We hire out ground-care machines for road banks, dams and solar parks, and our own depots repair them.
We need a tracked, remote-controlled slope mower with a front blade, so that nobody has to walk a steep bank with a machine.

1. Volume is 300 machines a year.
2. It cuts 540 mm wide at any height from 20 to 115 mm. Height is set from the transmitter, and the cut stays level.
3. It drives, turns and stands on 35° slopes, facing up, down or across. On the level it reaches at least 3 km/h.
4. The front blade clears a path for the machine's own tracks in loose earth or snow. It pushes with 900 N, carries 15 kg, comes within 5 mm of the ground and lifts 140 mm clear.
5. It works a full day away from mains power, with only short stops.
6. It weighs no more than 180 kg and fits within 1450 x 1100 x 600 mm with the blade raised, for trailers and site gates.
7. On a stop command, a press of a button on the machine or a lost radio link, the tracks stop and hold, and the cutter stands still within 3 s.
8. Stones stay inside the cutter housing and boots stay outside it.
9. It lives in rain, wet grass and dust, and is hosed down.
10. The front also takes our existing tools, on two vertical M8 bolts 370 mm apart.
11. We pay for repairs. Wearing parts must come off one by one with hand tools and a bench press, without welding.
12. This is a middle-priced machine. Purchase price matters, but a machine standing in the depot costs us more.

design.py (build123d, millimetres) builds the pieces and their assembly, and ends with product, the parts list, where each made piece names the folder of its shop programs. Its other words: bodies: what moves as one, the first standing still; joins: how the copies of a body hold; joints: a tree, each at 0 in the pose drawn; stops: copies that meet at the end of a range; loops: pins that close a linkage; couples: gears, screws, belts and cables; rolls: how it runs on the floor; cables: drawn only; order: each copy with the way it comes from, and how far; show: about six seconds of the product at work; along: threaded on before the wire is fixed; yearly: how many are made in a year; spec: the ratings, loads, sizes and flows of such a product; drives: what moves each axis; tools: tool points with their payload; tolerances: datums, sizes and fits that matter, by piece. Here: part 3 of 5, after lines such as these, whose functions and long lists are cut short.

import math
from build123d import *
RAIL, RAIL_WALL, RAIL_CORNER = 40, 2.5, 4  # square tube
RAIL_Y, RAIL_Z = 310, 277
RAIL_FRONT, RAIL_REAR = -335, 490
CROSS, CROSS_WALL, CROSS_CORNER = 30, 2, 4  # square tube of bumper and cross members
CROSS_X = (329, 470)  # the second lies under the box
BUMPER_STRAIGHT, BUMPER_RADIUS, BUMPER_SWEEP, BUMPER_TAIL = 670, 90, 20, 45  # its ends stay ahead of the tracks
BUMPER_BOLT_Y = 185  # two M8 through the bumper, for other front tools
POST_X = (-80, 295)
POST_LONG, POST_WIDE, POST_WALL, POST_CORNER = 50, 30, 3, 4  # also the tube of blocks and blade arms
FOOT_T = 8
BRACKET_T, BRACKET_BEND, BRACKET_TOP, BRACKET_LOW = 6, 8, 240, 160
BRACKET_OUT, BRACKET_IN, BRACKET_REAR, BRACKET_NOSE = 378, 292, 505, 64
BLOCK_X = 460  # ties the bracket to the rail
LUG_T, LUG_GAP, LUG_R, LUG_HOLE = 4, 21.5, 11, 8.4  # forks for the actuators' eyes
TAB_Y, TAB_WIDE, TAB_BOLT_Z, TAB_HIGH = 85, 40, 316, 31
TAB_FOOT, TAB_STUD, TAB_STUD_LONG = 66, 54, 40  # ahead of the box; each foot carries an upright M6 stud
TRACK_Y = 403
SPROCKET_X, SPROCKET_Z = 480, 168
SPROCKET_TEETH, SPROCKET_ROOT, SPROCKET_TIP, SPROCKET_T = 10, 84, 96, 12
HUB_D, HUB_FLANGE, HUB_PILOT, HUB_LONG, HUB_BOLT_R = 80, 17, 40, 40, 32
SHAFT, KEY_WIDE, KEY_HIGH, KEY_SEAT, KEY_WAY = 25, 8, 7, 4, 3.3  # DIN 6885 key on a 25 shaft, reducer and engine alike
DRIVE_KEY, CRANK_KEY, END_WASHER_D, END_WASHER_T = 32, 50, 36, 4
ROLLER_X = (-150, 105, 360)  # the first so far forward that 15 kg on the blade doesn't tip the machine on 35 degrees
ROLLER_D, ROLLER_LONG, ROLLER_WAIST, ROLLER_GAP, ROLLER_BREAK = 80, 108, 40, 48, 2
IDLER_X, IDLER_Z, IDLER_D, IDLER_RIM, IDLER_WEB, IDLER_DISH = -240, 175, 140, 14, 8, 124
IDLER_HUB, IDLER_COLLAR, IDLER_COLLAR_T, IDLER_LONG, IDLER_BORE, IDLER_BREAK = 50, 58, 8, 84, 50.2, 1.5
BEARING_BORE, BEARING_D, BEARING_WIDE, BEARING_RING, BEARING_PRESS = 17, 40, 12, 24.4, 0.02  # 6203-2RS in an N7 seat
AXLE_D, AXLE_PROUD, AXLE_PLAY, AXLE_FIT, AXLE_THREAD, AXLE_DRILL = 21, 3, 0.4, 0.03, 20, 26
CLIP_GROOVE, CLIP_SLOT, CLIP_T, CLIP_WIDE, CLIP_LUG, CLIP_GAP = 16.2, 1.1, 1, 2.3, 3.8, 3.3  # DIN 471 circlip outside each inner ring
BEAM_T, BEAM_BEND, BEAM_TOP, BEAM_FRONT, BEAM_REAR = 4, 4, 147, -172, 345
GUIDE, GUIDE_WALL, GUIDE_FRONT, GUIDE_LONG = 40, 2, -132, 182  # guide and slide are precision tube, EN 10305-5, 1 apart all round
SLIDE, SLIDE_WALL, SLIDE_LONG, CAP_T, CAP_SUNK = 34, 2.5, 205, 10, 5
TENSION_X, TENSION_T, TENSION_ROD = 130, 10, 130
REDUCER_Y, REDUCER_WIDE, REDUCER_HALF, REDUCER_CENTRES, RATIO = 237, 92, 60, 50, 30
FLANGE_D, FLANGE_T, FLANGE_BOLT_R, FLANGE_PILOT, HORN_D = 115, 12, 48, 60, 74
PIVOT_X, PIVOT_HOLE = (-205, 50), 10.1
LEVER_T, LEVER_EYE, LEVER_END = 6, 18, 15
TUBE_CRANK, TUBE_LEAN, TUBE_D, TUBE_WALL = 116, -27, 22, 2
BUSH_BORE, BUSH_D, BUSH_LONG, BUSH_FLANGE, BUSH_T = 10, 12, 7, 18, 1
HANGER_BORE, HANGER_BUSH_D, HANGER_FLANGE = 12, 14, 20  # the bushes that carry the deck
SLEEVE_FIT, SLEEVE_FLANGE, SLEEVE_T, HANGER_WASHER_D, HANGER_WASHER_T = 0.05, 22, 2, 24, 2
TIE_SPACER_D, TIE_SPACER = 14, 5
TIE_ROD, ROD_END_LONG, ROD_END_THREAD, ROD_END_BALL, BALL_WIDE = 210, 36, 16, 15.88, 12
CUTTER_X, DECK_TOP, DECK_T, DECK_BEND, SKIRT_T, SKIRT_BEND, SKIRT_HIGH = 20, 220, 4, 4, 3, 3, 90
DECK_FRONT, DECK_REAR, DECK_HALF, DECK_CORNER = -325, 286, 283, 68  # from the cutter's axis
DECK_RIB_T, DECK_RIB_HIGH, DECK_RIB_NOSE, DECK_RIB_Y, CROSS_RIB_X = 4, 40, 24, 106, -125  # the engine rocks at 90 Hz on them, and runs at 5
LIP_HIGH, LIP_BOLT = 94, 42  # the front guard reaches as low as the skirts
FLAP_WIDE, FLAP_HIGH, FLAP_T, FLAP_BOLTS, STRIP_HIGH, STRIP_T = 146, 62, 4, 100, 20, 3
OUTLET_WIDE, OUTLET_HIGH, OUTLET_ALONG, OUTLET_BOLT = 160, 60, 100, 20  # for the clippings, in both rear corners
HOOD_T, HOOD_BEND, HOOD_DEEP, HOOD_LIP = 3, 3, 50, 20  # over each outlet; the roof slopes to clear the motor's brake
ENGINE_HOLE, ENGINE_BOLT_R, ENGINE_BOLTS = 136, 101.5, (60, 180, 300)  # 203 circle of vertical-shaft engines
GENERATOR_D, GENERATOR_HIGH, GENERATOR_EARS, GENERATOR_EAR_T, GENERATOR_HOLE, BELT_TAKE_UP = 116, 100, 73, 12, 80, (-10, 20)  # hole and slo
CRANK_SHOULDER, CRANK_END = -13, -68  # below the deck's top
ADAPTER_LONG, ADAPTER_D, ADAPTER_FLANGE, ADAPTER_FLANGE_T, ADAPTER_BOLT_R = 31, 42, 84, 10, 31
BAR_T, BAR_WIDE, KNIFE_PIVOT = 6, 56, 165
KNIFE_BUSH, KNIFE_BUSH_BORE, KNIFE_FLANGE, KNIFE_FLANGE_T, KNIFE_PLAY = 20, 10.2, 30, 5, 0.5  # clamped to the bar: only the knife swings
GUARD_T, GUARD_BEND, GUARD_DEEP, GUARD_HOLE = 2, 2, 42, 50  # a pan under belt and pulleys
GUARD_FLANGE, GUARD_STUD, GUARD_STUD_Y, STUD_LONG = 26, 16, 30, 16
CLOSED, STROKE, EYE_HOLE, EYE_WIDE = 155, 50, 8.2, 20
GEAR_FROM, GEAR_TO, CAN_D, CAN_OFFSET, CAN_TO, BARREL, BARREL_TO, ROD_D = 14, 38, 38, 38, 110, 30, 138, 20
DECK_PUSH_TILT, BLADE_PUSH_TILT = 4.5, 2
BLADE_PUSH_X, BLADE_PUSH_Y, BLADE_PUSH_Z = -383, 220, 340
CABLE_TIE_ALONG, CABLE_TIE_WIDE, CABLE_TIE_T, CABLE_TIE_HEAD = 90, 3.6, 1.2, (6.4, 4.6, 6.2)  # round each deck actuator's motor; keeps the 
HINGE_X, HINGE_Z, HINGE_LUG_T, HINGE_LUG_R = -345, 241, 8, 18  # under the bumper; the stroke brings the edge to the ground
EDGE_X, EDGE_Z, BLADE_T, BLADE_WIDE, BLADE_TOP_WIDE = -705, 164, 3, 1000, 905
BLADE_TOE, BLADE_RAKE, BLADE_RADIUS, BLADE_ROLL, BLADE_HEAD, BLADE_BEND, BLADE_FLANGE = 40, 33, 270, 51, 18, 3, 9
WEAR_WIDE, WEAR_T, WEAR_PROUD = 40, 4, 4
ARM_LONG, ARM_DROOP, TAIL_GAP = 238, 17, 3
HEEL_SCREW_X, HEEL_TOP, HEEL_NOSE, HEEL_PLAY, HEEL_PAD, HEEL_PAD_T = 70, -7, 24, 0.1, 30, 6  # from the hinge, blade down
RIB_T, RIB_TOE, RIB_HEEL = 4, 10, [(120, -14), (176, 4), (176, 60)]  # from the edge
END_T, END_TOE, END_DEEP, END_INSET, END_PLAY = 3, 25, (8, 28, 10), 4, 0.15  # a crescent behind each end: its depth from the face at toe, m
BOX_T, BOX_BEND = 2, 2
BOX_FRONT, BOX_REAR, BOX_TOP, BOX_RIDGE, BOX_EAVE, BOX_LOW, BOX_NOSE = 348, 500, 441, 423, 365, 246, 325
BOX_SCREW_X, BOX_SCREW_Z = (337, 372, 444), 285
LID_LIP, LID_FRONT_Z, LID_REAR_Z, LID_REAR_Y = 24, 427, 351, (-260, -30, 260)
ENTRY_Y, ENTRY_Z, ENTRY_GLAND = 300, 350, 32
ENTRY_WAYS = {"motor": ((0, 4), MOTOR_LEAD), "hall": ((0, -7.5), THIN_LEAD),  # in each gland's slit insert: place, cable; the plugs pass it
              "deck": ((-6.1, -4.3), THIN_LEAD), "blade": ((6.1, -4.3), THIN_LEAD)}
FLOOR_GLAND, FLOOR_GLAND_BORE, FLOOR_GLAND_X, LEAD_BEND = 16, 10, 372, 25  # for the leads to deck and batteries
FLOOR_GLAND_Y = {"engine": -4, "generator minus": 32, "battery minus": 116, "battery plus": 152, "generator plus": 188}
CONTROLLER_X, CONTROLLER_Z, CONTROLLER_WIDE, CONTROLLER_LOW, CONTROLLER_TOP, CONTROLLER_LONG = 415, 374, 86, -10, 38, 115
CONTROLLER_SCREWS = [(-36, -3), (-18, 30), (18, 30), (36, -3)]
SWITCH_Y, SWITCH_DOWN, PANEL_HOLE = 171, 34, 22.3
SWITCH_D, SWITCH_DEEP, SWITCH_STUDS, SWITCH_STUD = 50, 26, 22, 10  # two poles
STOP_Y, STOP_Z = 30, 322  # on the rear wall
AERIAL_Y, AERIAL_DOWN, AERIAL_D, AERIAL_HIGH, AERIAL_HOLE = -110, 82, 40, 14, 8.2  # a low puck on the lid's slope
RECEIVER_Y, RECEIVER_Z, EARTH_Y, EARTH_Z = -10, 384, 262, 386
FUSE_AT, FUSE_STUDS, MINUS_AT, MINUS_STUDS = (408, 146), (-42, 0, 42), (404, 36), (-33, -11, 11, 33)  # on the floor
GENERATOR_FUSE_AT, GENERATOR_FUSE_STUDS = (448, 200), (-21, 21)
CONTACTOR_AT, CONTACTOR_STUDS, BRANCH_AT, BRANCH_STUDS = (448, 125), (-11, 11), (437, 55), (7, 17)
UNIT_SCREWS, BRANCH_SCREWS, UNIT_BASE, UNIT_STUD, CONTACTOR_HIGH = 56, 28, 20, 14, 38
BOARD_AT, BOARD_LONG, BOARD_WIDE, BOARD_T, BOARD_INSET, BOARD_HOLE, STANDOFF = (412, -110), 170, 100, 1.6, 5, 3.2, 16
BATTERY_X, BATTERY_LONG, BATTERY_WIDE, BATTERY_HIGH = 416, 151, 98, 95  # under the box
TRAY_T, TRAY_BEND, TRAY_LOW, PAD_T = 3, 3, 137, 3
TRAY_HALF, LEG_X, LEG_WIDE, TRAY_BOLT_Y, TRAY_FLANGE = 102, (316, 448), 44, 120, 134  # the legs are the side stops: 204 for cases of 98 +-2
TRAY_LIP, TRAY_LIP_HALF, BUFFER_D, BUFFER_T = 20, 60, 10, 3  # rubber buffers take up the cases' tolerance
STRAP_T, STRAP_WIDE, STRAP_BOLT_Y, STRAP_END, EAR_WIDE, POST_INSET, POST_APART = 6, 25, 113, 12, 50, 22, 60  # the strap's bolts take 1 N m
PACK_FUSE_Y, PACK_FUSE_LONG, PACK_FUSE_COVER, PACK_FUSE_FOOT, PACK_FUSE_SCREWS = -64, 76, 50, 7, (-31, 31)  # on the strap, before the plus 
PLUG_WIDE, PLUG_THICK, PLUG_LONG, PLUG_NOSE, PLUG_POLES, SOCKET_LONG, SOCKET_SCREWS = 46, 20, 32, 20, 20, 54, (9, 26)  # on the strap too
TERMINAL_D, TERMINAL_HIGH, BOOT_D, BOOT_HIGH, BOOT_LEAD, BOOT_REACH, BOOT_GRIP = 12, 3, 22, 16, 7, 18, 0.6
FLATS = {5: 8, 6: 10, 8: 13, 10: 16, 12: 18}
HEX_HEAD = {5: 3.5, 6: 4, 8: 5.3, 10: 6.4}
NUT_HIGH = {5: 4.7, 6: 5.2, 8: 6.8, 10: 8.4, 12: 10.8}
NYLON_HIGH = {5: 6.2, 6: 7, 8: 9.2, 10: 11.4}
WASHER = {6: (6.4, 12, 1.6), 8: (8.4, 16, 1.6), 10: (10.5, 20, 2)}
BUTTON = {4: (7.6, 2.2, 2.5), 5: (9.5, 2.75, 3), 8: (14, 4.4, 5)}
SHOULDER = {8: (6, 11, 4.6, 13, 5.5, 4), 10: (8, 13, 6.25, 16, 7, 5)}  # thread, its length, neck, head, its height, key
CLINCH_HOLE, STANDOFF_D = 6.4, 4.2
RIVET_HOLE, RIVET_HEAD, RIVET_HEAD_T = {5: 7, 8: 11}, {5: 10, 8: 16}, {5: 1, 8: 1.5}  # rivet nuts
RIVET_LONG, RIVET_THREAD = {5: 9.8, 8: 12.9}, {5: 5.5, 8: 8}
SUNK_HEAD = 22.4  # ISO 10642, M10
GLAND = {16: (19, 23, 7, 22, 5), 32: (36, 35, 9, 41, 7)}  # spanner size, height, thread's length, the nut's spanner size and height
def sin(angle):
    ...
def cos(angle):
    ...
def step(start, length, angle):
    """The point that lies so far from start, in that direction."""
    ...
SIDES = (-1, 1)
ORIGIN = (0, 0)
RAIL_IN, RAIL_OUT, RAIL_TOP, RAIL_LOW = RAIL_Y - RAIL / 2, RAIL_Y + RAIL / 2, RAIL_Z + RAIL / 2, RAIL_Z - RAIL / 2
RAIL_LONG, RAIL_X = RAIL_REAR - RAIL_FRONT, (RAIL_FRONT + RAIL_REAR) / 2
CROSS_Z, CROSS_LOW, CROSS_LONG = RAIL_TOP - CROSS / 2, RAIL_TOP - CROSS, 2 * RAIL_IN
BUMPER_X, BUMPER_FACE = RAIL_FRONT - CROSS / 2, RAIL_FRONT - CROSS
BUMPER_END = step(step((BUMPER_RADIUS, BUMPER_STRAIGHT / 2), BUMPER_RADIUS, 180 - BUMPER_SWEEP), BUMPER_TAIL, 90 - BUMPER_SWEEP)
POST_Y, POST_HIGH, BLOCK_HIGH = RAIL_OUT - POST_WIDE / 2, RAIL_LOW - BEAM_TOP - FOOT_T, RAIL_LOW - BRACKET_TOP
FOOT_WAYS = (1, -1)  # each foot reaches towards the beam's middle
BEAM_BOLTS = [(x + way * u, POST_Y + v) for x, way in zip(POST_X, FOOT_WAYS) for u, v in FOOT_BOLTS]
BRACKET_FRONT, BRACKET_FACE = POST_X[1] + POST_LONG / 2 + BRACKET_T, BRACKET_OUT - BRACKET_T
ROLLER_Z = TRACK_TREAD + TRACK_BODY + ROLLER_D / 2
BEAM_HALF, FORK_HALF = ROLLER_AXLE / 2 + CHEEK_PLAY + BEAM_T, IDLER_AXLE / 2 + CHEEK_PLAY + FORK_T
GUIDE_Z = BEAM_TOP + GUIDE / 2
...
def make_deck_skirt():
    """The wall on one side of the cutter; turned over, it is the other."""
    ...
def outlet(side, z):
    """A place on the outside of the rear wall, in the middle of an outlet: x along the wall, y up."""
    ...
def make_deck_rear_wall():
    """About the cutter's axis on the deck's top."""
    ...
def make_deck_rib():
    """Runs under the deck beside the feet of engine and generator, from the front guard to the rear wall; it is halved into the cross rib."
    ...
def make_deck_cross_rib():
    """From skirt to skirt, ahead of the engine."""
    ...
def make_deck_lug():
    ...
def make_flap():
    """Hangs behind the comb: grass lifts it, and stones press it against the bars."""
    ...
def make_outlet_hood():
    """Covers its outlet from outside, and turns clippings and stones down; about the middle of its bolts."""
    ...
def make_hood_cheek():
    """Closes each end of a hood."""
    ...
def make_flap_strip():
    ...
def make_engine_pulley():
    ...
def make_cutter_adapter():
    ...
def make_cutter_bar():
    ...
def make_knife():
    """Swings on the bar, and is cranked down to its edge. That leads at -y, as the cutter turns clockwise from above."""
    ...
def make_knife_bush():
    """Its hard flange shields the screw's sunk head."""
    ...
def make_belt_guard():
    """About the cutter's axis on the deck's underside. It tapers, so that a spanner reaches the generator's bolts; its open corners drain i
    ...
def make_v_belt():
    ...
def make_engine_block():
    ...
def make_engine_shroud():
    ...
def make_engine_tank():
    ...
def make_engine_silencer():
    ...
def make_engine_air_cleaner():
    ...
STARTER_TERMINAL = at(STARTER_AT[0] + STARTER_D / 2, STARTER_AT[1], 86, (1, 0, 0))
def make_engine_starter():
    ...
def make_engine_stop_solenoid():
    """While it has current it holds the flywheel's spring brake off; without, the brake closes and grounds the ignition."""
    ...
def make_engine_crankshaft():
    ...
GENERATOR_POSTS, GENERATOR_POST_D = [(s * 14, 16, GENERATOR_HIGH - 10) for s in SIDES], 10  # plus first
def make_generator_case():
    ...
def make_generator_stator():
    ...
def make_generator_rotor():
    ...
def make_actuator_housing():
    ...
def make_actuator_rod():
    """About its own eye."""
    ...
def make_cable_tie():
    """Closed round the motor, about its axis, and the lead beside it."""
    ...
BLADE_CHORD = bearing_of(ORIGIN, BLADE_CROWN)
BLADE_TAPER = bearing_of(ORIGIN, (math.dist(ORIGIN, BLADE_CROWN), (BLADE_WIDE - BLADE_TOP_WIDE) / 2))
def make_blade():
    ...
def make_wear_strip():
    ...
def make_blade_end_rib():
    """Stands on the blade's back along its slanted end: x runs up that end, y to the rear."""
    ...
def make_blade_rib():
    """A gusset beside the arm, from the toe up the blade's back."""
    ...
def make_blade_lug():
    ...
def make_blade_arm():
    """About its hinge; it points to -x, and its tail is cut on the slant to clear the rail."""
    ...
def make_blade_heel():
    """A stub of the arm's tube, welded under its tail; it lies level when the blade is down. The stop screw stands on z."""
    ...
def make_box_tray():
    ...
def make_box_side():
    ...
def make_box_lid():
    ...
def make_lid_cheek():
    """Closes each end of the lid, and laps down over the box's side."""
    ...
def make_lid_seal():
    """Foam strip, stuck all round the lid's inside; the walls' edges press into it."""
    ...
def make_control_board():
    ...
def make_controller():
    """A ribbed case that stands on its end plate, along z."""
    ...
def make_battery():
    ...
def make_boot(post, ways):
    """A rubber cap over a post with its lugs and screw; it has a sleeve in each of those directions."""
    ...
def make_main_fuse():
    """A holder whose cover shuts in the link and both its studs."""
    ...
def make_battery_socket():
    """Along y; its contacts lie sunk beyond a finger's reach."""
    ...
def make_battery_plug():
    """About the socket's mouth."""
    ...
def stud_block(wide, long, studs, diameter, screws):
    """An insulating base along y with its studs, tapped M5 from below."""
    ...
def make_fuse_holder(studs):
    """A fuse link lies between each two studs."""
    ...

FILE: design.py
def make_minus_bar():
    with BuildPart() as bar:
        add(stud_block(22, 90, [(0, v) for v in MINUS_STUDS], 8, UNIT_SCREWS))
        with Locations((0, 0, UNIT_BASE)):
            Box(14, 82, 3, align=UP)
    return bar.part


def make_branch_fuses():
    u, v = BRANCH_STUDS
    with BuildPart() as holder:
        add(stud_block(28, 44, [(s * u, e * v) for s in SIDES for e in SIDES], 5, BRANCH_SCREWS))
        with Locations(*((s * u, 0, UNIT_BASE) for s in SIDES)):
            Box(5, 19, 9, align=UP)  # blade fuses
    return holder.part


def make_contactor():
    with BuildPart() as contactor:
        with BuildSketch():
            SlotCenterToCenter(UNIT_SCREWS, 16, rotation=90)
        extrude(amount=12)
        Cylinder(21, CONTACTOR_HIGH, align=UP)
        with Locations(*((0, v, CONTACTOR_HIGH) for v in CONTACTOR_STUDS)):
            Cylinder(4, UNIT_STUD, align=UP)
        with Locations(*((0, s * UNIT_SCREWS / 2, 0) for s in SIDES)):
            Cylinder(5 / 2, 12, align=UP, mode=Mode.SUBTRACT)  # M5
    return contactor.part


def make_receiver():
    with BuildPart() as receiver:
        Box(48, 30, 15, align=UP)
        fillet(receiver.edges().filter_by(Axis.Z), 3)
        Cylinder(5 / 2, 12, align=UP, mode=Mode.SUBTRACT)  # M5
    return receiver.part


def panel_nut(thread, outside, high):
    with BuildPart() as nut:
        with BuildSketch():
            RegularPolygon(outside / 2, 6, major_radius=False)
            Circle(thread / 2, mode=Mode.SUBTRACT)
        extrude(amount=high)
    return nut.part


def make_aerial():
    with BuildPart() as aerial:
        Cone(AERIAL_D / 2, AERIAL_D / 2 - 2, AERIAL_HIGH, align=UP)
        fillet(aerial.edges().group_by(Axis.Z)[-1], 6)
        Cylinder(8 / 2, 10, align=DOWN)  # M8 x 0.75
    return aerial.part


def make_main_switch_body():
    """Behind the panel, with a threaded neck through it."""
    with BuildPart() as body:
        with Locations((0, 0, -BOX_T)):
            Cylinder(SWITCH_D / 2, SWITCH_DEEP, align=DOWN)
            Cylinder(22 / 2, 14, align=UP)  # M22 x 1.5
        with Locations((0, 0, -BOX_T - SWITCH_DEEP)):
            with GridLocations(SWITCH_STUDS, SWITCH_STUDS, 2, 2):
                Cylinder(4, SWITCH_STUD, align=DOWN)
        Cylinder(6.1, 12, align=UP, mode=Mode.SUBTRACT)
    return body.part


def make_main_switch_knob():
    with BuildPart() as knob:
        with Locations((0, 0, 12.2)):
            Cone(17, 21, 14, align=UP)
        with Locations((0, 0, 26.2)):
            Cone(21, 15, 8, align=UP)
            Box(44, 10, 18, align=UP)
        fillet(knob.edges().group_by(Axis.Z)[-1], 3)
        Cylinder(6, 13, align=UP)
    return knob.part


def make_stop_button_body():
    with BuildPart() as body:
        Cylinder(29.5 / 2, 11, align=UP)
        fillet(body.edges().group_by(Axis.Z)[-1], 1.2)
        Cylinder(22 / 2, 13, align=DOWN)  # M22 x 1.5
        with Locations((0, 0, 11)):
            Cylinder(9.15, 12, mode=Mode.SUBTRACT)
    return body.part


def make_stop_button_head():
    with BuildPart() as head:
        with Locations((0, 0, 20)):
            Cylinder(20, 19, align=UP)
        fillet(head.edges().group_by(Axis.Z)[-1], 9.5)
        with Locations((0, 0, 10.2)):
            Cylinder(9, 12, align=UP)
    return head.part


def make_stop_button_nut():
    with BuildPart() as nut:
        with BuildSketch(Plane.XY.offset(-BOX_T)):
            Circle(29 / 2)
            with PolarLocations(29 / 2, 12):
                Circle(1.45, mode=Mode.SUBTRACT)
            Circle(22 / 2, mode=Mode.SUBTRACT)  # M22 x 1.5
        extrude(amount=-6)
    return nut.part


def make_stop_button_contacts():
    with BuildPart() as contacts:
        with BuildSketch(Plane.XY.offset(-13)):
            RectangleRounded(29.5, 29.5, 2)
        extrude(amount=-6)
        with Locations((0, 0, -19)):
            with GridLocations(10, 0, 2, 1):
                Box(9.7, 38, 28, align=DOWN)  # two NC blocks
        with Locations((0, 0, -39)):
            with GridLocations(10, 38, 2, 2):
                Box(4.5, 12, 4.5, mode=Mode.SUBTRACT)  # the wires go in here
    return contacts.part


# ================================================================ standard parts
def shank(d, long):
    with BuildPart(mode=Mode.PRIVATE) as rod:
        Cylinder(d / 2, long, align=DOWN)
        chamfer(rod.edges().group_by(Axis.Z)[0], min(0.6, 0.12 * d))
    return rod.part


def hexagon(d, high):
    flats = FLATS[d]
    with BuildPart(mode=Mode.PRIVATE) as head:
        with BuildSketch():
            RegularPolygon(flats / 2, 6, major_radius=False)
        extrude(amount=high)
        add(turned([(0, 0), (flats / 2, 0), (flats * 0.6, flats * 0.08), (flats * 0.6, high - flats * 0.08), (flats / 2, high), (0, high)]), mode=Mode.INTERSECT)
    return head.part


def socket(top, key, deep):
    with BuildPart(mode=Mode.PRIVATE) as recess:
        with BuildSketch(Plane.XY.offset(top)):
            RegularPolygon(key / 2, 6, major_radius=False)
        extrude(amount=-deep)
    return recess.part


def make_hex_bolt(d, long):
    with BuildPart() as bolt:
        add(hexagon(d, HEX_HEAD[d]))
        add(shank(d, long))
    return bolt.part


def make_cap_screw(d, long):
    with BuildPart() as screw:
        Cylinder((1.5 * d + 1) / 2, d, align=UP)
        chamfer(screw.edges().group_by(Axis.Z)[-1], 0.09 * d)
        add(shank(d, long))
        add(socket(d, 0.75 * d, 0.55 * d), mode=Mode.SUBTRACT)
    return screw.part


def make_button_screw(d, long):
    head, high, key = BUTTON[d]
    with BuildPart() as screw:
        add(turned([(0, 0), (head / 2, 0), (head / 2, 0.15 * high), (0.45 * head, 0.4 * high), (0.2 * head, high), (0, high)]))
        add(shank(d, long))
        add(socket(high, key, 0.6 * high), mode=Mode.SUBTRACT)
    return screw.part


def make_sunk_screw(d, long):
    """About the top of its head."""
    with BuildPart() as screw:
        Cone(0, SUNK_HEAD / 2, SUNK_HEAD / 2, align=DOWN)
        add(shank(d, long))
        add(socket(0, 0.6 * d, 0.44 * d), mode=Mode.SUBTRACT)
    return screw.part


def make_board_screw():
    with BuildPart() as screw:
        add(turned([(0, 0), (2.8, 0), (2.8, 1), (1.6, 2.4), (0, 2.4)]))
        add(shank(3, 6))
    return screw.part


def make_shoulder_screw(d, long):
    """ISO 7379, about the end of its shoulder."""
    thread, tail, neck, head, high, key = SHOULDER[d]
    with BuildPart() as screw:
        add(turned([(0, -tail), (thread / 2 - 0.6, -tail), (thread / 2, 0.6 - tail), (thread / 2, -2.6), (neck / 2, -2.6), (neck / 2, 0), (d / 2 - 0.3, 0), (d / 2, 0.3),
                    (d / 2, long), (head / 2, long), (head / 2, long + high - 0.6), (head / 2 - 0.6, long + high), (0, long + high)]))
        add(socket(long + high, key, 0.6 * high), mode=Mode.SUBTRACT)
    return screw.part


def make_threaded_rod(d, long):
    with BuildPart() as rod:
        add(shank(d, long))
    return rod.part


def make_nut(d, nylon=False):
    with BuildPart() as nut:
        add(hexagon(d, NUT_HIGH[d]))
        if nylon:
            with Locations((0, 0, NUT_HIGH[d])):
                Cone(0.47 * FLATS[d], 0.4 * FLATS[d], NYLON_HIGH[d] - NUT_HIGH[d], align=UP)
        Cylinder(d / 2, 2 * d, align=UP, mode=Mode.SUBTRACT)
    return nut.part


def make_ring(bore, outside, thick):
    """A washer, or one ring of a bearing."""
    with BuildPart() as ring:
        Cylinder(outside / 2, thick, align=UP)
        Cylinder(bore / 2, thick, align=UP, mode=Mode.SUBTRACT)
    return ring.part


def make_bush(bore, outside, flange):
    with BuildPart() as bush:
        add(turned([(bore / 2, BUSH_T), (bore / 2, BUSH_T - BUSH_LONG), (outside / 2 - 0.2, BUSH_T - BUSH_LONG), (outside / 2, BUSH_T - BUSH_LONG + 0.6),
                    (outside / 2, 0), (flange / 2, 0), (flange / 2, BUSH_T)]))
    return bush.part


def make_circlip():
    inner = CLIP_GROOVE / 2
    with BuildPart() as clip:
        with BuildSketch():
            with Locations((0, 0.2 * CLIP_WIDE)):
                Circle(inner + 0.8 * CLIP_WIDE)
            Rectangle(3 * CLIP_GAP, inner + CLIP_LUG, align=(Align.CENTER, Align.MAX))  # lugs
            Circle(inner + CLIP_LUG, mode=Mode.INTERSECT)
            Circle(inner, mode=Mode.SUBTRACT)
            Rectangle(CLIP_GAP, 2 * inner, align=(Align.CENTER, Align.MAX), mode=Mode.SUBTRACT)
            add(holes([(s * CLIP_GAP, -inner - 1.3) for s in SIDES], 1.7), mode=Mode.SUBTRACT)  # for the pliers
        extrude(amount=CLIP_T)
    return clip.part


def make_clinch_stud():
    with BuildPart() as stud:
        Cylinder(5 / 2, STUD_LONG, align=UP)
        chamfer(stud.edges().group_by(Axis.Z)[-1], 0.6)
    return stud.part


def make_key(long):
    with BuildPart() as key:
        with BuildSketch():
            SlotOverall(long, KEY_WIDE)
        extrude(amount=KEY_HIGH)
        chamfer(key.edges().group_by(Axis.Z)[0] + key.edges().group_by(Axis.Z)[-1], 0.3)
    return key.part


def make_rod_end():
    with BuildPart() as end:
        Cylinder(11, 9, rotation=(90, 0, 0))
        with Locations((0, 0, -ROD_END_LONG)):
            Cylinder(12.5 / 2, ROD_END_LONG - 9.5, align=UP)
        with BuildSketch(Plane.XY.offset(-ROD_END_LONG)):
            RegularPolygon(7, 6, major_radius=False)
        extrude(amount=5)
        with Locations((0, 0, -ROD_END_LONG)):
            Cylinder(8 / 2, ROD_END_THREAD, align=UP, mode=Mode.SUBTRACT)  # M8
        Sphere(ROD_END_BALL / 2 + 0.03, mode=Mode.SUBTRACT)
    return end.part


def make_rod_end_ball():
    with BuildPart() as ball:
        Sphere(ROD_END_BALL / 2)
        Box(ROD_END_BALL, BALL_WIDE, ROD_END_BALL, mode=Mode.INTERSECT)
        Cylinder(8 / 2, BALL_WIDE, rotation=(90, 0, 0), mode=Mode.SUBTRACT)
    return ball.part


def make_tube_plug(size, wall):
    inside = size - 2 * wall
    with BuildPart() as plug:
        with BuildSketch():
            RectangleRounded(size, size, RAIL_CORNER)
        extrude(amount=round(size / 8))
        fillet(plug.edges().group_by(Axis.Z)[-1], size / 20)
        for k in range(1, 5):
            with BuildSketch(Plane.XY.offset(-2.8 * k)):
                RectangleRounded(inside, inside, RAIL_CORNER - wall)  # a rib
            extrude(amount=0.9)
        Box(inside - 2.4, inside - 2.4, 13, align=DOWN)
        Box(inside - 5.6, inside - 5.6, 13, align=DOWN, mode=Mode.SUBTRACT)
    return plug.part


def make_round_plug():
    r, inside = TUBE_D / 2, TUBE_D / 2 - TUBE_WALL
    with BuildPart() as plug:
        add(turned([(0, 0), (inside - 2.4, 0), (inside - 2.4, -11), (inside - 1.2, -11), (inside - 1.2, 0), (r, 0), (r, 5), (0, 5)]))
        fillet(plug.edges().group_by(Axis.Z)[-1], 4)
        for k in range(1, 5):
            with Locations((0, 0, -2.4 * k)):
                add(make_ring(2 * inside - 3, 2 * inside, 0.9))  # a rib, as the tube bends it back
    return plug.part


def make_gland(size, ways):
    """Body, seal and dome nut in one, with a way (place, diameter) for each cable."""
    flats, high, long = GLAND[size][:3]
    with BuildPart() as gland:
        add(turned([(0, -long), (size / 2 - 0.7, -long), (size / 2, 0.7 - long), (size / 2, 0), (0.48 * flats, 0), (0.48 * flats, high), (0, high)]))
        fillet(gland.edges().group_by(Axis.Z)[-1], 0.18 * flats)
        for low, top in ((0, 0.24), (0.28, 0.64)):
            with BuildSketch(Plane.XY.offset(low * high)):
                RegularPolygon(flats / 2, 6, major_radius=False)
            extrude(amount=(top - low) * high)
        for place, diameter in ways:
            with Locations(place):
                Cylinder(diameter / 2, 2 * high, mode=Mode.SUBTRACT)
    return gland.part


def make_clinch_nut():
    with BuildPart() as nut:
        add(turned([(2.5, -0.9), (CLINCH_HOLE / 2, -0.9), (CLINCH_HOLE / 2, 0), (4.35, 0), (4.35, 2), (2.5, 2)]))
    return nut.part


def make_rivet_nut(d, wall):
    """As set: its neck has folded to a collar behind the wall."""
    body, collar, neck, head = RIVET_HOLE[d] / 2, 0.67 * RIVET_HOLE[d], 0.56 * d, RIVET_HEAD[d] / 2
    top, start, end = RIVET_HEAD_T[d], RIVET_THREAD[d] - RIVET_LONG[d], -RIVET_LONG[d]
    with BuildPart() as nut:
        add(turned([(neck, top), (neck, start), (d / 2, start), (d / 2, end), (body, end), (body, -wall - 1.3),
                    (collar, -wall - 1.3), (collar, -wall), (body, -wall), (body, 0), (head, 0), (head, top)]))
    return nut.part


def make_buffer():
    with BuildPart() as buffer:
        Cone(0.42 * BUFFER_D, BUFFER_D / 2, BUFFER_T, align=DOWN)
    return buffer.part


# ================================================================ places of copies, left before right
def ends(x, y, z, reach):
    """The two ends of something that lies along y, each with z pointing away from its middle."""
    return [at(x, y + e * reach, z, (0, e, 0)) for e in SIDES]


def fork(pin, y, gap, thick):
    """The two lugs on each side of the machine that take a pin."""
    return [Pos(pin[0], s * y + e * (gap + thick) / 2, pin[1]) for s in SIDES for e in SIDES]


def up(distance):
    return Pos(0, 0, distance)


def behind(distance):
    """The far side of a stack that is so thick, facing the other way."""
    return Pos(0, 0, -distance) * Rot(180, 0, 0)

AXLES = [(x, s * TRACK_Y, z, long, half) for s in SIDES
         for x, z, long, half in [(IDLER_X, IDLER_Z, IDLER_LONG, FORK_HALF)] + [(x, ROLLER_Z, ROLLER_LONG, BEAM_HALF) for x in ROLLER_X]]
BEARING_SEATS = [end for x, y, z, long, half in AXLES for end in ends(x, y, z, long / 2 - BEARING_WIDE)]
AXLE_ENDS = [end for x, y, z, long, half in AXLES for end in ends(x, y, z, half)]
BEAM_HOLES = [Pos(x, s * y, BEAM_TOP + FOOT_T) for s in SIDES for x, y in BEAM_BOLTS]
TENSIONERS = [at(0, s * TRACK_Y, GUIDE_Z, (1, 0, 0)) for s in SIDES]
REDUCERS = [out(s, SPROCKET_X, BRACKET_FACE, SPROCKET_Z) for s in SIDES]
MOTORS = [at(SPROCKET_X - REDUCER_HALF, s * REDUCER_Y, SPROCKET_Z + REDUCER_CENTRES, (-1, 0, 0)) for s in SIDES]
HUBS = [out(s, SPROCKET_X, HUB_Y, SPROCKET_Z) for s in SIDES]
KEY_BED = at(SHAFT / 2 - KEY_SEAT, 0, 0, (1, 0, 0), (0, 0, 1))
FLANGE_HOLES = [step(ORIGIN, FLANGE_BOLT_R, a) for a in range(45, 360, 90)]
HUB_HOLES = [step(ORIGIN, HUB_BOLT_R, a) for a in range(0, 360, 90)]
ENGINE_HOLES = [step(ORIGIN, ENGINE_BOLT_R, a) for a in ENGINE_BOLTS]

RAIL_PIVOTS = [out(s, x, LEVER_OUT, RAIL_Z) for s in SIDES for x in PIVOT_X]  # on the lever's outer face
DECK_PIVOTS = [inward(s, x, LEVER_IN, z) for s in SIDES for x, z in DECK_PINS]  # on its inner face
HANGERS = [out(s, x, DECK_LUG_OUT, z) for s in SIDES for x, z in DECK_PINS]  # on the lug's outer face
TIE_PIVOTS = [inward(s, x, LEVER_IN, z) for s in SIDES for x, z in TIE_PINS]
BLADE_HINGES = [out(s, HINGE_X, RAIL_Y + HINGE_GAP / 2 + HINGE_LUG_T - 50, HINGE_Z) for s in SIDES]
LONG_PINS = [pivot * up(RAIL_OUT - LEVER_OUT - 50) for pivot in RAIL_PIVOTS] + BLADE_HINGES  # each at the end of its shoulder
KNIVES = [Pos(CUTTER_X, 0, KNIFE_Z) * Rot(0, 0, a) * Pos(KNIFE_PIVOT, 0, 0) for a in (0, 180)]
BUMPER_HOLES = [Pos(BUMPER_X, s * BUMPER_BOLT_Y, RAIL_TOP) for s in SIDES]
EYE_PINS = [at(x, s * y, z, (0, s * head, 0)) * up(LUG_GAP / 2 + LUG_T - 30)
            for (x, z), y, head in ((DECK_EYE, RAIL_Y, 1), (BLADE_EYE, BLADE_PUSH_Y, 1), (BLADE_ROD_EYE, BLADE_PUSH_Y, -1)) for s in SIDES]
PUSH_PINS = [out(s, DECK_ROD_EYE[0], LEVER_IN, DECK_ROD_EYE[1]) for s in SIDES]
ACTUATORS = [(Pos(x, s * y, z) * Rot(0, tilt, 0), long) for (x, z), y, tilt, long in
             ((DECK_EYE, RAIL_Y, DECK_PUSH_TILT, CLOSED + STROKE), (BLADE_EYE, BLADE_PUSH_Y, BLADE_PUSH_TILT, CLOSED)) for s in SIDES]
CABLE_TIES = [place * at(-CABLE_TIE_ALONG, 0, CAN_OFFSET, (s, 0, 0), (0, s, 0)) for (place, long), s in zip(ACTUATORS, SIDES)]
ROD_ENDS = [Pos(x, s * TIE_Y, z) * Rot(0, turn, 0) for s in SIDES for (x, z), turn in zip(TIE_PINS, (-90, 90))]
DECK, GENERATOR = Pos(CUTTER_X, 0, DECK_TOP), Pos(GENERATOR_X, 0, DECK_TOP)
FLAP_SEATS = [at(CUTTER_X + DECK_FRONT + DECK_T, y, DECK_TOP - LIP_BOLT, (1, 0, 0)) for y in FLAP_Y]
OUTLET_SEATS = [DECK * outlet(s, -OUTLET_BOLT) for s in SIDES]
FLAP_HOLES = [(seat * Pos(s * FLAP_BOLTS / 2, 0, 0) * outside, grip)  # on the outside, with the grip
              for seats, outside, grip in ((FLAP_SEATS, behind(DECK_T), DECK_T + FLAP_T + STRIP_T), (OUTLET_SEATS, up(HOOD_T), HOOD_T + SKIRT_T)) for seat in seats for s in SIDES]
GENERATOR_BOOT, BOOT_WAYS, STARTER_BOOT = GENERATOR * Pos(*GENERATOR_POSTS[0]), (90, 235), DECK * STARTER_TERMINAL
GUARD_HOLES = [under(CUTTER_X + x, y, DECK_TOP) for x, y in GUARD_STUDS]
BLADE, BOX = Pos(EDGE_X, 0, EDGE_Z), Pos(BOX_FRONT, 0, RAIL_TOP)
WEAR_BOLTS = [BLADE * Rot(0, -BLADE_RAKE, 0) * Pos(u, y, WEAR_T) for u, y in WEAR_HOLES]  # on the strip's face
BLADE_ENDS = [BLADE * Location(Plane((0, s * (BLADE_WIDE / 2 - END_INSET), 0),
                                     x_dir=(cos(BLADE_CHORD) * cos(BLADE_TAPER), -s * sin(BLADE_TAPER), sin(BLADE_CHORD) * cos(BLADE_TAPER)),
                                     z_dir=(s * cos(BLADE_CHORD) * sin(BLADE_TAPER), cos(BLADE_TAPER), s * sin(BLADE_CHORD) * sin(BLADE_TAPER)))) for s in SIDES]
HEELS = [Pos(HINGE_X, s * RAIL_Y, HINGE_Z) * Rot(0, BLADE_SWING, 0) * Pos(HEEL_SCREW_X, 0, 0) for s in SIDES]  # on the screw's axis, level with the hinge
TAB_STUDS = [Pos(BOX_FRONT - TAB_STUD, s * TAB_Y, RAIL_TOP) for s in SIDES]
TRAY_HOLES = [under(x, s * TRAY_BOLT_Y, CROSS_LOW) for x in CROSS_X for s in SIDES]
STRAP = Pos(BATTERY_X, 0, STRAP_Z + STRAP_T)
BATTERY_BOOTS = [Pos(BATTERY_X + BATTERY_LONG / 2 - POST_INSET, s * BATTERY_Y + e * POST_APART / 2, STRAP_Z) * Rot(0, 0, way)
                 for s, e, way in ((-1, -1, 180), (-1, 1, 90), (1, -1, -90), (1, 1, -110))]  # plus, both ends of the link, minus
MAIN_SWITCH = at(SWITCH_AT[0], SWITCH_Y, SWITCH_AT[1], SWITCH_WAY)
STOP_BUTTON, AERIAL = at(BOX_REAR, STOP_Y, STOP_Z, (1, 0, 0), (0, 0, 1)), at(AERIAL_AT[0], AERIAL_Y, AERIAL_AT[1], SWITCH_WAY)
TAB_HOLES = [at(BOX_FRONT - LUG_T, s * TAB_Y, TAB_BOLT_Z, (-1, 0, 0)) for s in SIDES]
SIDE_HOLES = [out(s, x, RAIL_OUT, BOX_SCREW_Z) for s in SIDES for x in BOX_SCREW_X]
ENTRIES = [at(BOX_FRONT, s * ENTRY_Y, ENTRY_Z, (-1, 0, 0), (0, -1, 0)) for s in SIDES]  # on the box's outside
FLOOR_ENTRIES = [under(FLOOR_GLAND_X, y, RAIL_TOP) for y in FLOOR_GLAND_Y.values()]
CONTROLLERS = [at(CONTROLLER_X, s * BOX_HALF, CONTROLLER_Z, (0, -s, 0), (s, 0, 0)) for s in SIDES]
LID_HOLES = [at(BOX_FRONT, RECEIVER_Y, LID_FRONT_Z, (-1, 0, 0))] + [at(BOX_REAR, y, LID_REAR_Z, (1, 0, 0)) for y in LID_REAR_Y]
RECEIVER, EARTH = at(BOX_FRONT, RECEIVER_Y, RECEIVER_Z, (-1, 0, 0)), at(BOX_FRONT, EARTH_Y, EARTH_Z, (-1, 0, 0))
UNIT_HOLES = ([out(s, CONTROLLER_X + u, BOX_HALF + BOX_T, CONTROLLER_Z + v) for s in SIDES for u, v in CONTROLLER_SCREWS]
              + [under(x, y, RAIL_TOP) for x, y in FLOOR_SCREWS] + [RECEIVER, EARTH])


if __name__ == "__main__":
    side_rail, cross_member, post, post_foot, bracket_block = make_side_rail(), make_cross_member(), make_post(), make_post_foot(), make_bracket_block()
    bracket_rib, hinge_lug, box_tab = make_bracket_rib(), make_hinge_lug(), make_box_tab()
    deck_actuator_lug, blade_actuator_lug = make_deck_actuator_lug(), make_blade_actuator_lug()
    roller_beam, idler_guide, tension_block = make_roller_beam(), make_idler_guide(), make_tension_block()
    idler_fork, idler_slide, slide_cap = make_idler_fork(), make_idler_slide(), make_slide_cap()
    idler_hub, idler_disc, idler_axle, roller, roller_axle = make_idler_hub(), make_idler_disc(), make_idler_axle(), make_roller(), make_roller_axle()
    sprocket, sprocket_hub, end_washer, track = make_sprocket(), make_sprocket_hub(), make_end_washer(), make_track()
    reducer_output, motor_housing, motor_stator, motor_rotor, motor_brake = make_reducer_output(), make_motor_housing(), make_motor_stator(), make_motor_rotor(), make_motor_brake()
    front_lever, rear_lever, lever_boss = make_front_lever(), make_rear_lever(), make_lever_boss()
    deck_skirt, deck_lug, flap, flap_strip, knife = make_deck_skirt(), make_deck_lug(), make_flap(), make_flap_strip(), make_knife()
    actuator_housing, actuator_rod, rod_end, rod_end_ball = make_actuator_housing(), make_actuator_rod(), make_rod_end(), make_rod_end_ball()
    deck_rib, outlet_hood, hood_cheek, knife_screw, cable_tie = make_deck_rib(), make_outlet_hood(), make_hood_cheek(), make_sunk_screw(10, 30), make_cable_tie()
    blade_rib, blade_end_rib, blade_lug, blade_arm, blade_heel, heel_pad = make_blade_rib(), make_blade_end_rib(), make_blade_lug(), make_blade_arm(), make_blade_heel(), make_heel_pad()
    box_side, lid_cheek, controller, battery, clinch_nut = make_box_side(), make_lid_cheek(), make_controller(), make_battery(), make_clinch_nut()
    inner_ring, outer_ring = make_ring(BEARING_BORE, BEARING_RING, BEARING_WIDE), make_ring(BEARING_RING, BEARING_D, BEARING_WIDE)
    bush, hanger_bush = make_bush(BUSH_BORE, BUSH_D, BUSH_FLANGE), make_bush(HANGER_BORE, HANGER_BUSH_D, HANGER_FLANGE)
    hanger_sleeve, hanger_washer, knife_bush = make_hanger_sleeve(), make_ring(WASHER[8][0], HANGER_WASHER_D, HANGER_WASHER_T), make_knife_bush()
    tie_spacer, standoff, circlip = make_ring(WASHER[8][0], TIE_SPACER_D, TIE_SPACER), make_ring(3, STANDOFF_D, STANDOFF), make_circlip()
    rivet_nut, lid_rivet_nut, clinch_stud, buffer = make_rivet_nut(5, RAIL_WALL), make_rivet_nut(5, BOX_T), make_clinch_stud(), make_buffer()
    tray_rivet_nut, heel_rivet_nut, terminal_boot = make_rivet_nut(8, CROSS_WALL), make_rivet_nut(8, POST_WALL), make_boot(TERMINAL_D, [0])
    entry_gland, floor_gland = make_gland(ENTRY_GLAND, ENTRY_WAYS.values()), make_gland(FLOOR_GLAND, [(ORIGIN, FLOOR_GLAND_BORE)])
    gland_nut = {size: panel_nut(size, *GLAND[size][3:]) for size in GLAND}
    washer = {d: make_ring(*sizes) for d, sizes in WASHER.items()}
    lock_nut = {d: make_nut(d, nylon=True) for d in NYLON_HIGH}
    nut = {d: make_nut(d) for d in (6, 8, 12)}
    bolt = {size: make_hex_bolt(*size) for size in ((6, 20), (6, TAB_STUD_LONG), (6, 110), (8, 16), (8, 20), (8, 25), (8, 30), (8, 35), (8, 45), (10, 20), (10, 30))}
    cap_screw = {long: make_cap_screw(8, long) for long in (16, 25)}
    pin = {size: make_shoulder_screw(*size) for size in ((8, 30), (8, 40), (10, 50))}
    button_screw, side_screw, hanger_screw, wear_screw = make_button_screw(5, 12), make_button_screw(5, 16), make_button_screw(8, 30), make_button_screw(8, 20)
    socket_screw, board_screw, drive_key = make_button_screw(5, 25), make_board_screw(), make_key(DRIVE_KEY)
    rail_plug, bumper_plug, tube_plug = make_tube_plug(RAIL, RAIL_WALL), make_tube_plug(CROSS, CROSS_WALL), make_round_plug()
    tension_rod, tie_rod = make_threaded_rod(12, TENSION_ROD), make_threaded_rod(8, TIE_ROD)

    assembly = Compound(children=[
        *[Pos(RAIL_X, s * RAIL_Y, RAIL_Z) * side_rail for s in SIDES],  # Side rail
        *[Pos(x, 0, CROSS_Z) * cross_member for x in CROSS_X],  # Cross member
        Pos(BUMPER_X, 0, CROSS_Z) * make_bumper(),  # Bumper-1
        *[Pos(x, s * POST_Y, BEAM_TOP + FOOT_T) * post for s in SIDES for x in POST_X],  # Post
        *[at(x, s * POST_Y, BEAM_TOP + FOOT_T / 2, (0, 0, way * s), (way, 0, 0)) * post_foot for s in SIDES for x, way in zip(POST_X, FOOT_WAYS)],  # Post foot
        Pos(SPROCKET_X, -BRACKET_FACE, SPROCKET_Z) * make_left_motor_bracket(),  # Left motor bracket-1
        Pos(SPROCKET_X, BRACKET_FACE, SPROCKET_Z) * make_right_motor_bracket(),  # Right motor bracket-1
        *[at(BRACKET_FRONT - BRACKET_T, s * (BRACKET_OUT + BRACKET_IN) / 2, (BRACKET_TOP + BRACKET_LOW) / 2, (1, 0, 0)) * bracket_rib for s in SIDES],  # Bracket rib
        *[Pos(BLOCK_X, s * POST_Y, BRACKET_TOP) * bracket_block for s in SIDES],  # Bracket block
        *[place * hinge_lug for place in fork((HINGE_X, HINGE_Z), RAIL_Y, HINGE_GAP, HINGE_LUG_T)],  # Hinge lug
        *[place * blade_actuator_lug for place in fork(BLADE_EYE, BLADE_PUSH_Y, LUG_GAP, LUG_T)],  # Blade actuator lug
        *[place * deck_actuator_lug for place in fork(DECK_EYE, RAIL_Y, LUG_GAP, LUG_T)],  # Deck actuator lug
        *[Pos(BOX_FRONT, s * TAB_Y, RAIL_TOP) * box_tab for s in SIDES],  # Box tab
        *[place * behind(0) * bolt[6, TAB_STUD_LONG] for place in TAB_STUDS],  # Tab stud
        *[place * up(LUG_T) * nut[6] for place in TAB_STUDS],  # Tab nut
        *[under(HINGE_X + HEEL_SCREW_X, s * RAIL_Y, RAIL_LOW) * heel_pad for s in SIDES],  # Heel pad
        *[place * tray_rivet_nut for place in TRAY_HOLES],  # Tray rivet nut
        *[at(RAIL_REAR, s * RAIL_Y, RAIL_Z, (1, 0, 0)) * rail_plug for s in SIDES],  # Rail plug
        *[at(BUMPER_X + BUMPER_END[0], s * BUMPER_END[1], CROSS_Z, (sin(BUMPER_SWEEP), s * cos(BUMPER_SWEEP), 0), (0, 0, 1)) * bumper_plug for s in SIDES],  # Bumper plug
        *[place * bolt[8, 45] for place in BUMPER_HOLES],  # Bumper bolt
        *[place * behind(CROSS) * lock_nut[8] for place in BUMPER_HOLES],  # Bumper nut

        *[Pos(0, s * TRACK_Y, BEAM_TOP) * roller_beam for s in SIDES],  # Roller beam
        *[Pos(GUIDE_FRONT, s * TRACK_Y, GUIDE_Z) * idler_guide for s in SIDES],  # Idler guide
        *[place * up(TENSION_X) * tension_block for place in TENSIONERS],  # Tension block
        *[place * bolt[10, 30] for place in BEAM_HOLES],  # Beam bolt
        *[place * behind(FOOT_T + BEAM_T) * lock_nut[10] for place in BEAM_HOLES],  # Beam nut
        *[Pos(IDLER_X, s * TRACK_Y, IDLER_Z) * idler_fork for s in SIDES],  # Idler fork
        *[Pos(SLIDE_FRONT, s * TRACK_Y, GUIDE_Z) * idler_slide for s in SIDES],  # Idler slide
        *[place * up(CAP_X) * slide_cap for place in TENSIONERS],  # Slide cap
        *[place * up(CAP_X - 2 + TENSION_ROD) * tension_rod for place in TENSIONERS],  # Tension rod
        *[place * up(x) * nut[12] for place in TENSIONERS for x in (CAP_X + CAP_T, TENSION_X - NUT_HIGH[12], TENSION_X + TENSION_T)],  # Tension nut
        *[out(s, IDLER_X, TRACK_Y, IDLER_Z) * idler_hub for s in SIDES],  # Idler hub
        *[out(s, IDLER_X, TRACK_Y, IDLER_Z) * idler_disc for s in SIDES],  # Idler disc
        *[out(s, IDLER_X, TRACK_Y, IDLER_Z) * idler_axle for s in SIDES],  # Idler axle
        *[out(s, x, TRACK_Y, ROLLER_Z) * roller for s in SIDES for x in ROLLER_X],  # Roller
        *[out(s, x, TRACK_Y, ROLLER_Z) * roller_axle for s in SIDES for x in ROLLER_X],  # Roller axle
        *[place * inner_ring for place in BEARING_SEATS],  # Bearing inner ring
        *[place * outer_ring for place in BEARING_SEATS],  # Bearing outer ring
        *[place * up(BEARING_WIDE + AXLE_PLAY / 2) * circlip for place in BEARING_SEATS],  # Axle circlip
        *[place * washer[10] for place in AXLE_ENDS],  # Axle washer
        *[place * up(WASHER[10][2]) * bolt[10, 20] for place in AXLE_ENDS],  # Axle bolt, thread lock

        REDUCERS[0] * make_reducer_case(-1),  # Left reducer case-1
        REDUCERS[1] * make_reducer_case(1),  # Right reducer case-1
        *[place * reducer_output for place in REDUCERS],  # Reducer output
        *[place * motor_housing for place in MOTORS],  # Motor housing
        *[place * motor_stator for place in MOTORS],  # Motor stator
        *[place * motor_rotor for place in MOTORS],  # Motor rotor
        *[place * motor_brake for place in MOTORS],  # Motor brake
        *[place * Pos(u, v, BRACKET_T) * cap_screw[16] for place in REDUCERS for u, v in FLANGE_HOLES],  # Reducer screw, thread lock
        *[place * up((SHAFT_SHOULDER + SHAFT_END) / 2) * KEY_BED * drive_key for place in REDUCERS],  # Drive key
        *[place * sprocket_hub for place in HUBS],  # Sprocket hub
        *[place * up(HUB_FLANGE) * sprocket for place in HUBS],  # Sprocket
        *[place * Pos(u, v, HUB_FLANGE + SPROCKET_T) * cap_screw[25] for place in HUBS for u, v in HUB_HOLES],  # Sprocket screw, thread lock
        *[place * up(HUB_LONG) * end_washer for place in HUBS],  # End washer
        *[place * up(HUB_LONG + END_WASHER_T) * bolt[8, 25] for place in HUBS],  # Hub bolt, thread lock
        *[Pos(0, s * TRACK_Y, 0) * track for s in SIDES],  # Track

        *[Pos(PIVOT_X[0], s * LEVER_Y, RAIL_Z) * front_lever for s in SIDES],  # Front lever
        *[Pos(PIVOT_X[1], s * LEVER_Y, RAIL_Z) * rear_lever for s in SIDES],  # Rear lever
        at(PIVOT_X[0] + TUBE_PIN[0], 0, RAIL_Z + TUBE_PIN[1], (0, 1, 0)) * make_lift_tube(),  # Lift tube-1
        *[place * tube_plug for place in ends(PIVOT_X[0] + TUBE_PIN[0], 0, RAIL_Z + TUBE_PIN[1], TUBE_LONG / 2)],  # Tube plug
        *[place * up(LEVER_T) * lever_boss for place in PUSH_PINS],  # Lever boss
        *[place * bush for place in RAIL_PIVOTS],  # Lever bush
        *[place * hanger_bush for place in DECK_PIVOTS],  # Hanger bush
        *[place * pin[10, 50] for place in LONG_PINS],  # Pivot screw
        *[place * behind(0) * washer[8] for place in LONG_PINS],  # Pivot washer
        *[place * behind(WASHER[8][2]) * lock_nut[8] for place in LONG_PINS],  # Pivot nut
        *[place * hanger_sleeve for place in HANGERS],  # Hanger sleeve
        *[place * up(SLEEVE_LONG) * hanger_washer for place in HANGERS],  # Hanger washer
        *[place * up(SLEEVE_LONG + HANGER_WASHER_T) * hanger_screw for place in HANGERS],  # Hanger screw
        *[place * behind(LUG_T) * lock_nut[8] for place in HANGERS],  # Hanger nut
        *[at(sum(x for x, z in TIE_PINS) / 2 + TIE_ROD / 2, s * TIE_Y, TIE_PINS[0][1], (1, 0, 0)) * tie_rod for s in SIDES],  # Tie rod
        *[place * rod_end for place in ROD_ENDS],  # Rod end
        *[place * rod_end_ball for place in ROD_ENDS],  # Rod end ball
        *[place * behind(ROD_END_LONG) * nut[8] for place in ROD_ENDS],  # Jam nut
        *[place * behind(LEVER_T) * bolt[8, 35] for place in TIE_PIVOTS],  # Tie bolt
        *[place * tie_spacer for place in TIE_PIVOTS],  # Tie spacer
        *[place * up(TIE_SPACER + BALL_WIDE) * lock_nut[8] for place in TIE_PIVOTS],  # Tie nut
        *[place * actuator_housing for place, long in ACTUATORS],  # Actuator housing
        *[place * Pos(-long, 0, 0) * actuator_rod for place, long in ACTUATORS],  # Actuator rod
        *[place * pin[8, 30] for place in EYE_PINS],  # Eye screw
        *[place * pin[8, 40] for place in PUSH_PINS],  # Push screw
        *[place * behind(0) * washer[6] for place in EYE_PINS + PUSH_PINS],  # Eye washer
        *[place * behind(WASHER[6][2]) * lock_nut[6] for place in EYE_PINS + PUSH_PINS],  # Eye nut
        *[place * cable_tie for place in CABLE_TIES],  # Cable tie

        DECK * make_deck_top(),  # Deck top-1
        *[DECK * up(-DECK_T - SKIRT_HIGH / 2) * Rot(turn, 0, 0) * deck_skirt for turn in (180, 0)],  # Deck skirt
        DECK * make_deck_rear_wall(),  # Deck rear wall-1
        *[DECK * Pos(0, s * DECK_RIB_Y, -DECK_T) * deck_rib for s in SIDES],  # Deck rib
        DECK * Pos(CROSS_RIB_X, 0, -DECK_T) * make_deck_cross_rib(),  # Deck cross rib-1
        *[Pos(x, s * (DECK_LUG_OUT - LUG_T / 2), z) * deck_lug for s in SIDES for x, z in DECK_PINS],  # Deck lug
        *[place * flap for place in FLAP_SEATS],  # Flap
        *[place * outlet_hood for place in OUTLET_SEATS],  # Outlet hood
        *[place * Pos(s * (OUTLET_WIDE + HOOD_T) / 2, 0, 0) * hood_cheek for place in OUTLET_SEATS for s in SIDES],  # Hood cheek
        *[place * up(FLAP_T) * flap_strip for place in FLAP_SEATS],  # Flap strip
        *[place * bolt[6, 20] for place, grip in FLAP_HOLES],  # Flap bolt
        *[place * behind(grip) * lock_nut[6] for place, grip in FLAP_HOLES],  # Flap nut
        DECK * make_engine_block(),  # Engine block-1
        DECK * make_engine_shroud(),  # Engine shroud-1
        DECK * make_engine_tank(),  # Engine tank-1
        DECK * make_engine_silencer(),  # Engine silencer-1
        DECK * make_engine_air_cleaner(),  # Engine air cleaner-1
        DECK * make_engine_starter(),  # Engine starter-1
        DECK * make_engine_stop_solenoid(),  # Engine stop solenoid-1
        DECK * make_engine_crankshaft(),  # Engine crankshaft-1
        *[DECK * Pos(u, v, 0) * behind(DECK_T) * washer[8] for u, v in ENGINE_HOLES],  # Engine washer
        *[DECK * Pos(u, v, 0) * behind(DECK_T + WASHER[8][2]) * bolt[8, 25] for u, v in ENGINE_HOLES],  # Engine bolt, thread lock
        GENERATOR * make_generator_case(),  # Generator case-1
        GENERATOR * make_generator_stator(),  # Generator stator-1
        GENERATOR * make_generator_rotor(),  # Generator rotor-1
        GENERATOR_BOOT * make_boot(GENERATOR_POST_D, BOOT_WAYS),  # Generator boot-1
        *[GENERATOR * Pos(0, s * GENERATOR_EARS, 0) * behind(DECK_T) * washer[8] for s in SIDES],  # Generator washer
        *[GENERATOR * Pos(0, s * GENERATOR_EARS, 0) * behind(DECK_T + WASHER[8][2]) * bolt[8, 30] for s in SIDES],  # Generator bolt
        *[GENERATOR * Pos(0, s * GENERATOR_EARS, GENERATOR_EAR_T) * lock_nut[8] for s in SIDES],  # Generator nut
        DECK * up((CRANK_SHOULDER + CRANK_END) / 2) * KEY_BED * make_key(CRANK_KEY),  # Crank key-1

        Pos(CUTTER_X, 0, PULLEY_Z) * make_engine_pulley(),  # Engine pulley-1
        Pos(CUTTER_X, 0, BELT_Z) * make_v_belt(),  # V-belt-1
        DECK * up(-DECK_T) * make_belt_guard(),  # Belt guard-1
        *[place * clinch_stud for place in GUARD_HOLES],  # Guard stud
        *[place * up(DECK_T + GUARD_T) * lock_nut[5] for place in GUARD_HOLES],  # Guard nut
        Pos(CUTTER_X, 0, ADAPTER_Z) * make_cutter_adapter(),  # Cutter adapter-1
        Pos(CUTTER_X, 0, BAR_Z) * make_cutter_bar(),  # Cutter bar-1
        *[under(CUTTER_X + s * ADAPTER_BOLT_R, 0, BAR_Z) * bolt[8, 16] for s in SIDES],  # Bar bolt, thread lock
        under(CUTTER_X, 0, BAR_Z) * washer[10],  # Cutter washer-1
        under(CUTTER_X, 0, BAR_Z - WASHER[10][2]) * bolt[10, 30],  # Cutter bolt, thread lock-1
        *[place * knife for place in KNIVES],  # Knife
        *[place * up(-KNIFE_FLANGE_T) * knife_bush for place in KNIVES],  # Knife bush
        *[place * behind(KNIFE_FLANGE_T) * knife_screw for place in KNIVES],  # Knife screw
        *[place * up(ADAPTER_Z - KNIFE_Z) * washer[10] for place in KNIVES],  # Knife washer
        *[place * up(ADAPTER_Z - KNIFE_Z + WASHER[10][2]) * lock_nut[10] for place in KNIVES],  # Knife nut

        BLADE * make_blade(),  # Blade-1
        BLADE * Rot(0, -BLADE_RAKE, 0) * make_wear_strip(),  # Wear strip-1
        *[place * wear_screw for place in WEAR_BOLTS],  # Wear screw
        *[place * behind(WEAR_T + BLADE_T) * lock_nut[8] for place in WEAR_BOLTS],  # Wear nut
        *[place * blade_rib for place in fork((EDGE_X, EDGE_Z), RAIL_Y, POST_WIDE, RIB_T)],  # Blade rib
        *[place * blade_end_rib for place in BLADE_ENDS],  # Blade end rib
        *[place * blade_lug for place in fork(BLADE_ROD_EYE, BLADE_PUSH_Y, LUG_GAP, LUG_T)],  # Blade lug
        *[Pos(HINGE_X, s * RAIL_Y, HINGE_Z) * Rot(0, -ARM_DROOP, 0) * blade_arm for s in SIDES],  # Blade arm
        *[place * bush for s in SIDES for place in ends(HINGE_X, s * RAIL_Y, HINGE_Z, POST_WIDE / 2)],  # Arm bush
        *[place * up(HEEL_Z) * blade_heel for place in HEELS],  # Blade heel
        *[place * up(HEEL_TOP) * heel_rivet_nut for place in HEELS],  # Heel rivet nut
        *[place * up(HEEL_TOP + RIVET_HEAD_T[8]) * nut[8] for place in HEELS],  # Heel nut
        *[place * up(RAIL_LOW - HEEL_PAD_T - HEEL_PLAY - HEX_HEAD[8] - HINGE_Z) * bolt[8, 30] for place in HEELS],  # Heel screw

        Pos(BATTERY_X, 0, TRAY_LOW) * make_battery_tray(),  # Battery tray-1
        *[place * up(RIVET_HEAD_T[8] + TRAY_T) * washer[8] for place in TRAY_HOLES],  # Tray washer
        *[place * up(RIVET_HEAD_T[8] + TRAY_T + WASHER[8][2]) * bolt[8, 20] for place in TRAY_HOLES],  # Tray bolt, locking patch
        Pos(BATTERY_X, 0, TRAY_LOW + TRAY_T) * make_battery_pad(),  # Battery pad-1
        *[at(BATTERY_X + e * (BATTERY_LONG / 2 + BUFFER_T), s * BATTERY_Y, TRAY_LOW + TRAY_LIP - 6, (e, 0, 0)) * buffer for e in SIDES for s in SIDES],  # Battery buffer
        *[Pos(BATTERY_X, s * BATTERY_Y, BATTERY_Z) * battery for s in SIDES],  # Battery
        Pos(BATTERY_X, 0, STRAP_Z) * make_battery_strap(),  # Battery strap-1
        *[under(BATTERY_X, s * STRAP_BOLT_Y, TRAY_LOW) * bolt[6, 110] for s in SIDES],  # Strap bolt, locking patch
        *[place * terminal_boot for place in BATTERY_BOOTS + [STARTER_BOOT]],  # Terminal boot
        STRAP * Pos(0, PACK_FUSE_Y, 0) * make_main_fuse(),  # Main fuse-1
        *[STRAP * Pos(0, PACK_FUSE_Y + v, PACK_FUSE_FOOT) * button_screw for v in PACK_FUSE_SCREWS],  # Fuse screw, locking patch
        STRAP * make_battery_socket(),  # Battery socket-1
        *[STRAP * Pos(0, y, PLUG_THICK) * socket_screw for y in SOCKET_SCREWS],  # Socket screw, locking patch
        STRAP * Pos(0, SOCKET_LONG, 0) * make_battery_plug(),  # Battery plug-1
        BOX * make_box_tray(),  # Box tray-1
        *[BOX * Pos(0, s * (BOX_HALF + BOX_T / 2), 0) * box_side for s in SIDES],  # Box side
        BOX * make_box_lid(),  # Box lid-1
        *[BOX * Pos(0, s * (LID_HALF + BOX_T / 2), 0) * lid_cheek for s in SIDES],  # Lid cheek
        BOX * make_lid_seal(),  # Lid seal-1
        *[place * behind(LUG_T + BOX_T) * clinch_nut for place in TAB_HOLES],  # Clinch nut
        *[place * rivet_nut for place in SIDE_HOLES],  # Rivet nut
        *[place * lid_rivet_nut for place in LID_HOLES],  # Lid rivet nut
        *[place * button_screw for place in TAB_HOLES],  # Tab screw, locking patch
        *[place * up(RIVET_HEAD_T[5] + BOX_T) * side_screw for place in SIDE_HOLES],  # Box screw, locking patch
        *[place * up(RIVET_HEAD_T[5] + BOX_T) * side_screw for place in LID_HOLES],  # Lid screw, locking patch
        *[place * button_screw for place in UNIT_HOLES],  # Unit screw, locking patch
        EARTH * behind(BOX_T) * lock_nut[5],  # Earth nut-1
        *[place * controller for place in CONTROLLERS],  # Motor controller
        Pos(*FUSE_AT, BOX_FLOOR) * make_fuse_holder(FUSE_STUDS),  # Controller fuses-1
        Pos(*GENERATOR_FUSE_AT, BOX_FLOOR) * make_fuse_holder(GENERATOR_FUSE_STUDS),  # Generator fuse-1
        Pos(*CONTACTOR_AT, BOX_FLOOR) * make_contactor(),  # Contactor-1
        Pos(*MINUS_AT, BOX_FLOOR) * make_minus_bar(),  # Minus bar-1
        Pos(*BRANCH_AT, BOX_FLOOR) * make_branch_fuses(),  # Branch fuses-1
        RECEIVER * behind(BOX_T) * make_receiver(),  # Radio receiver-1
        AERIAL * make_aerial(),  # Aerial-1
        AERIAL * behind(BOX_T) * panel_nut(8, 13, 4),  # Aerial nut-1
        *[Pos(x, y, RAIL_TOP) * standoff for x, y in BOARD_POSTS],  # Standoff
        Pos(*BOARD_AT, RAIL_TOP + STANDOFF) * Rot(0, 0, 90) * make_control_board(),  # Control board-1
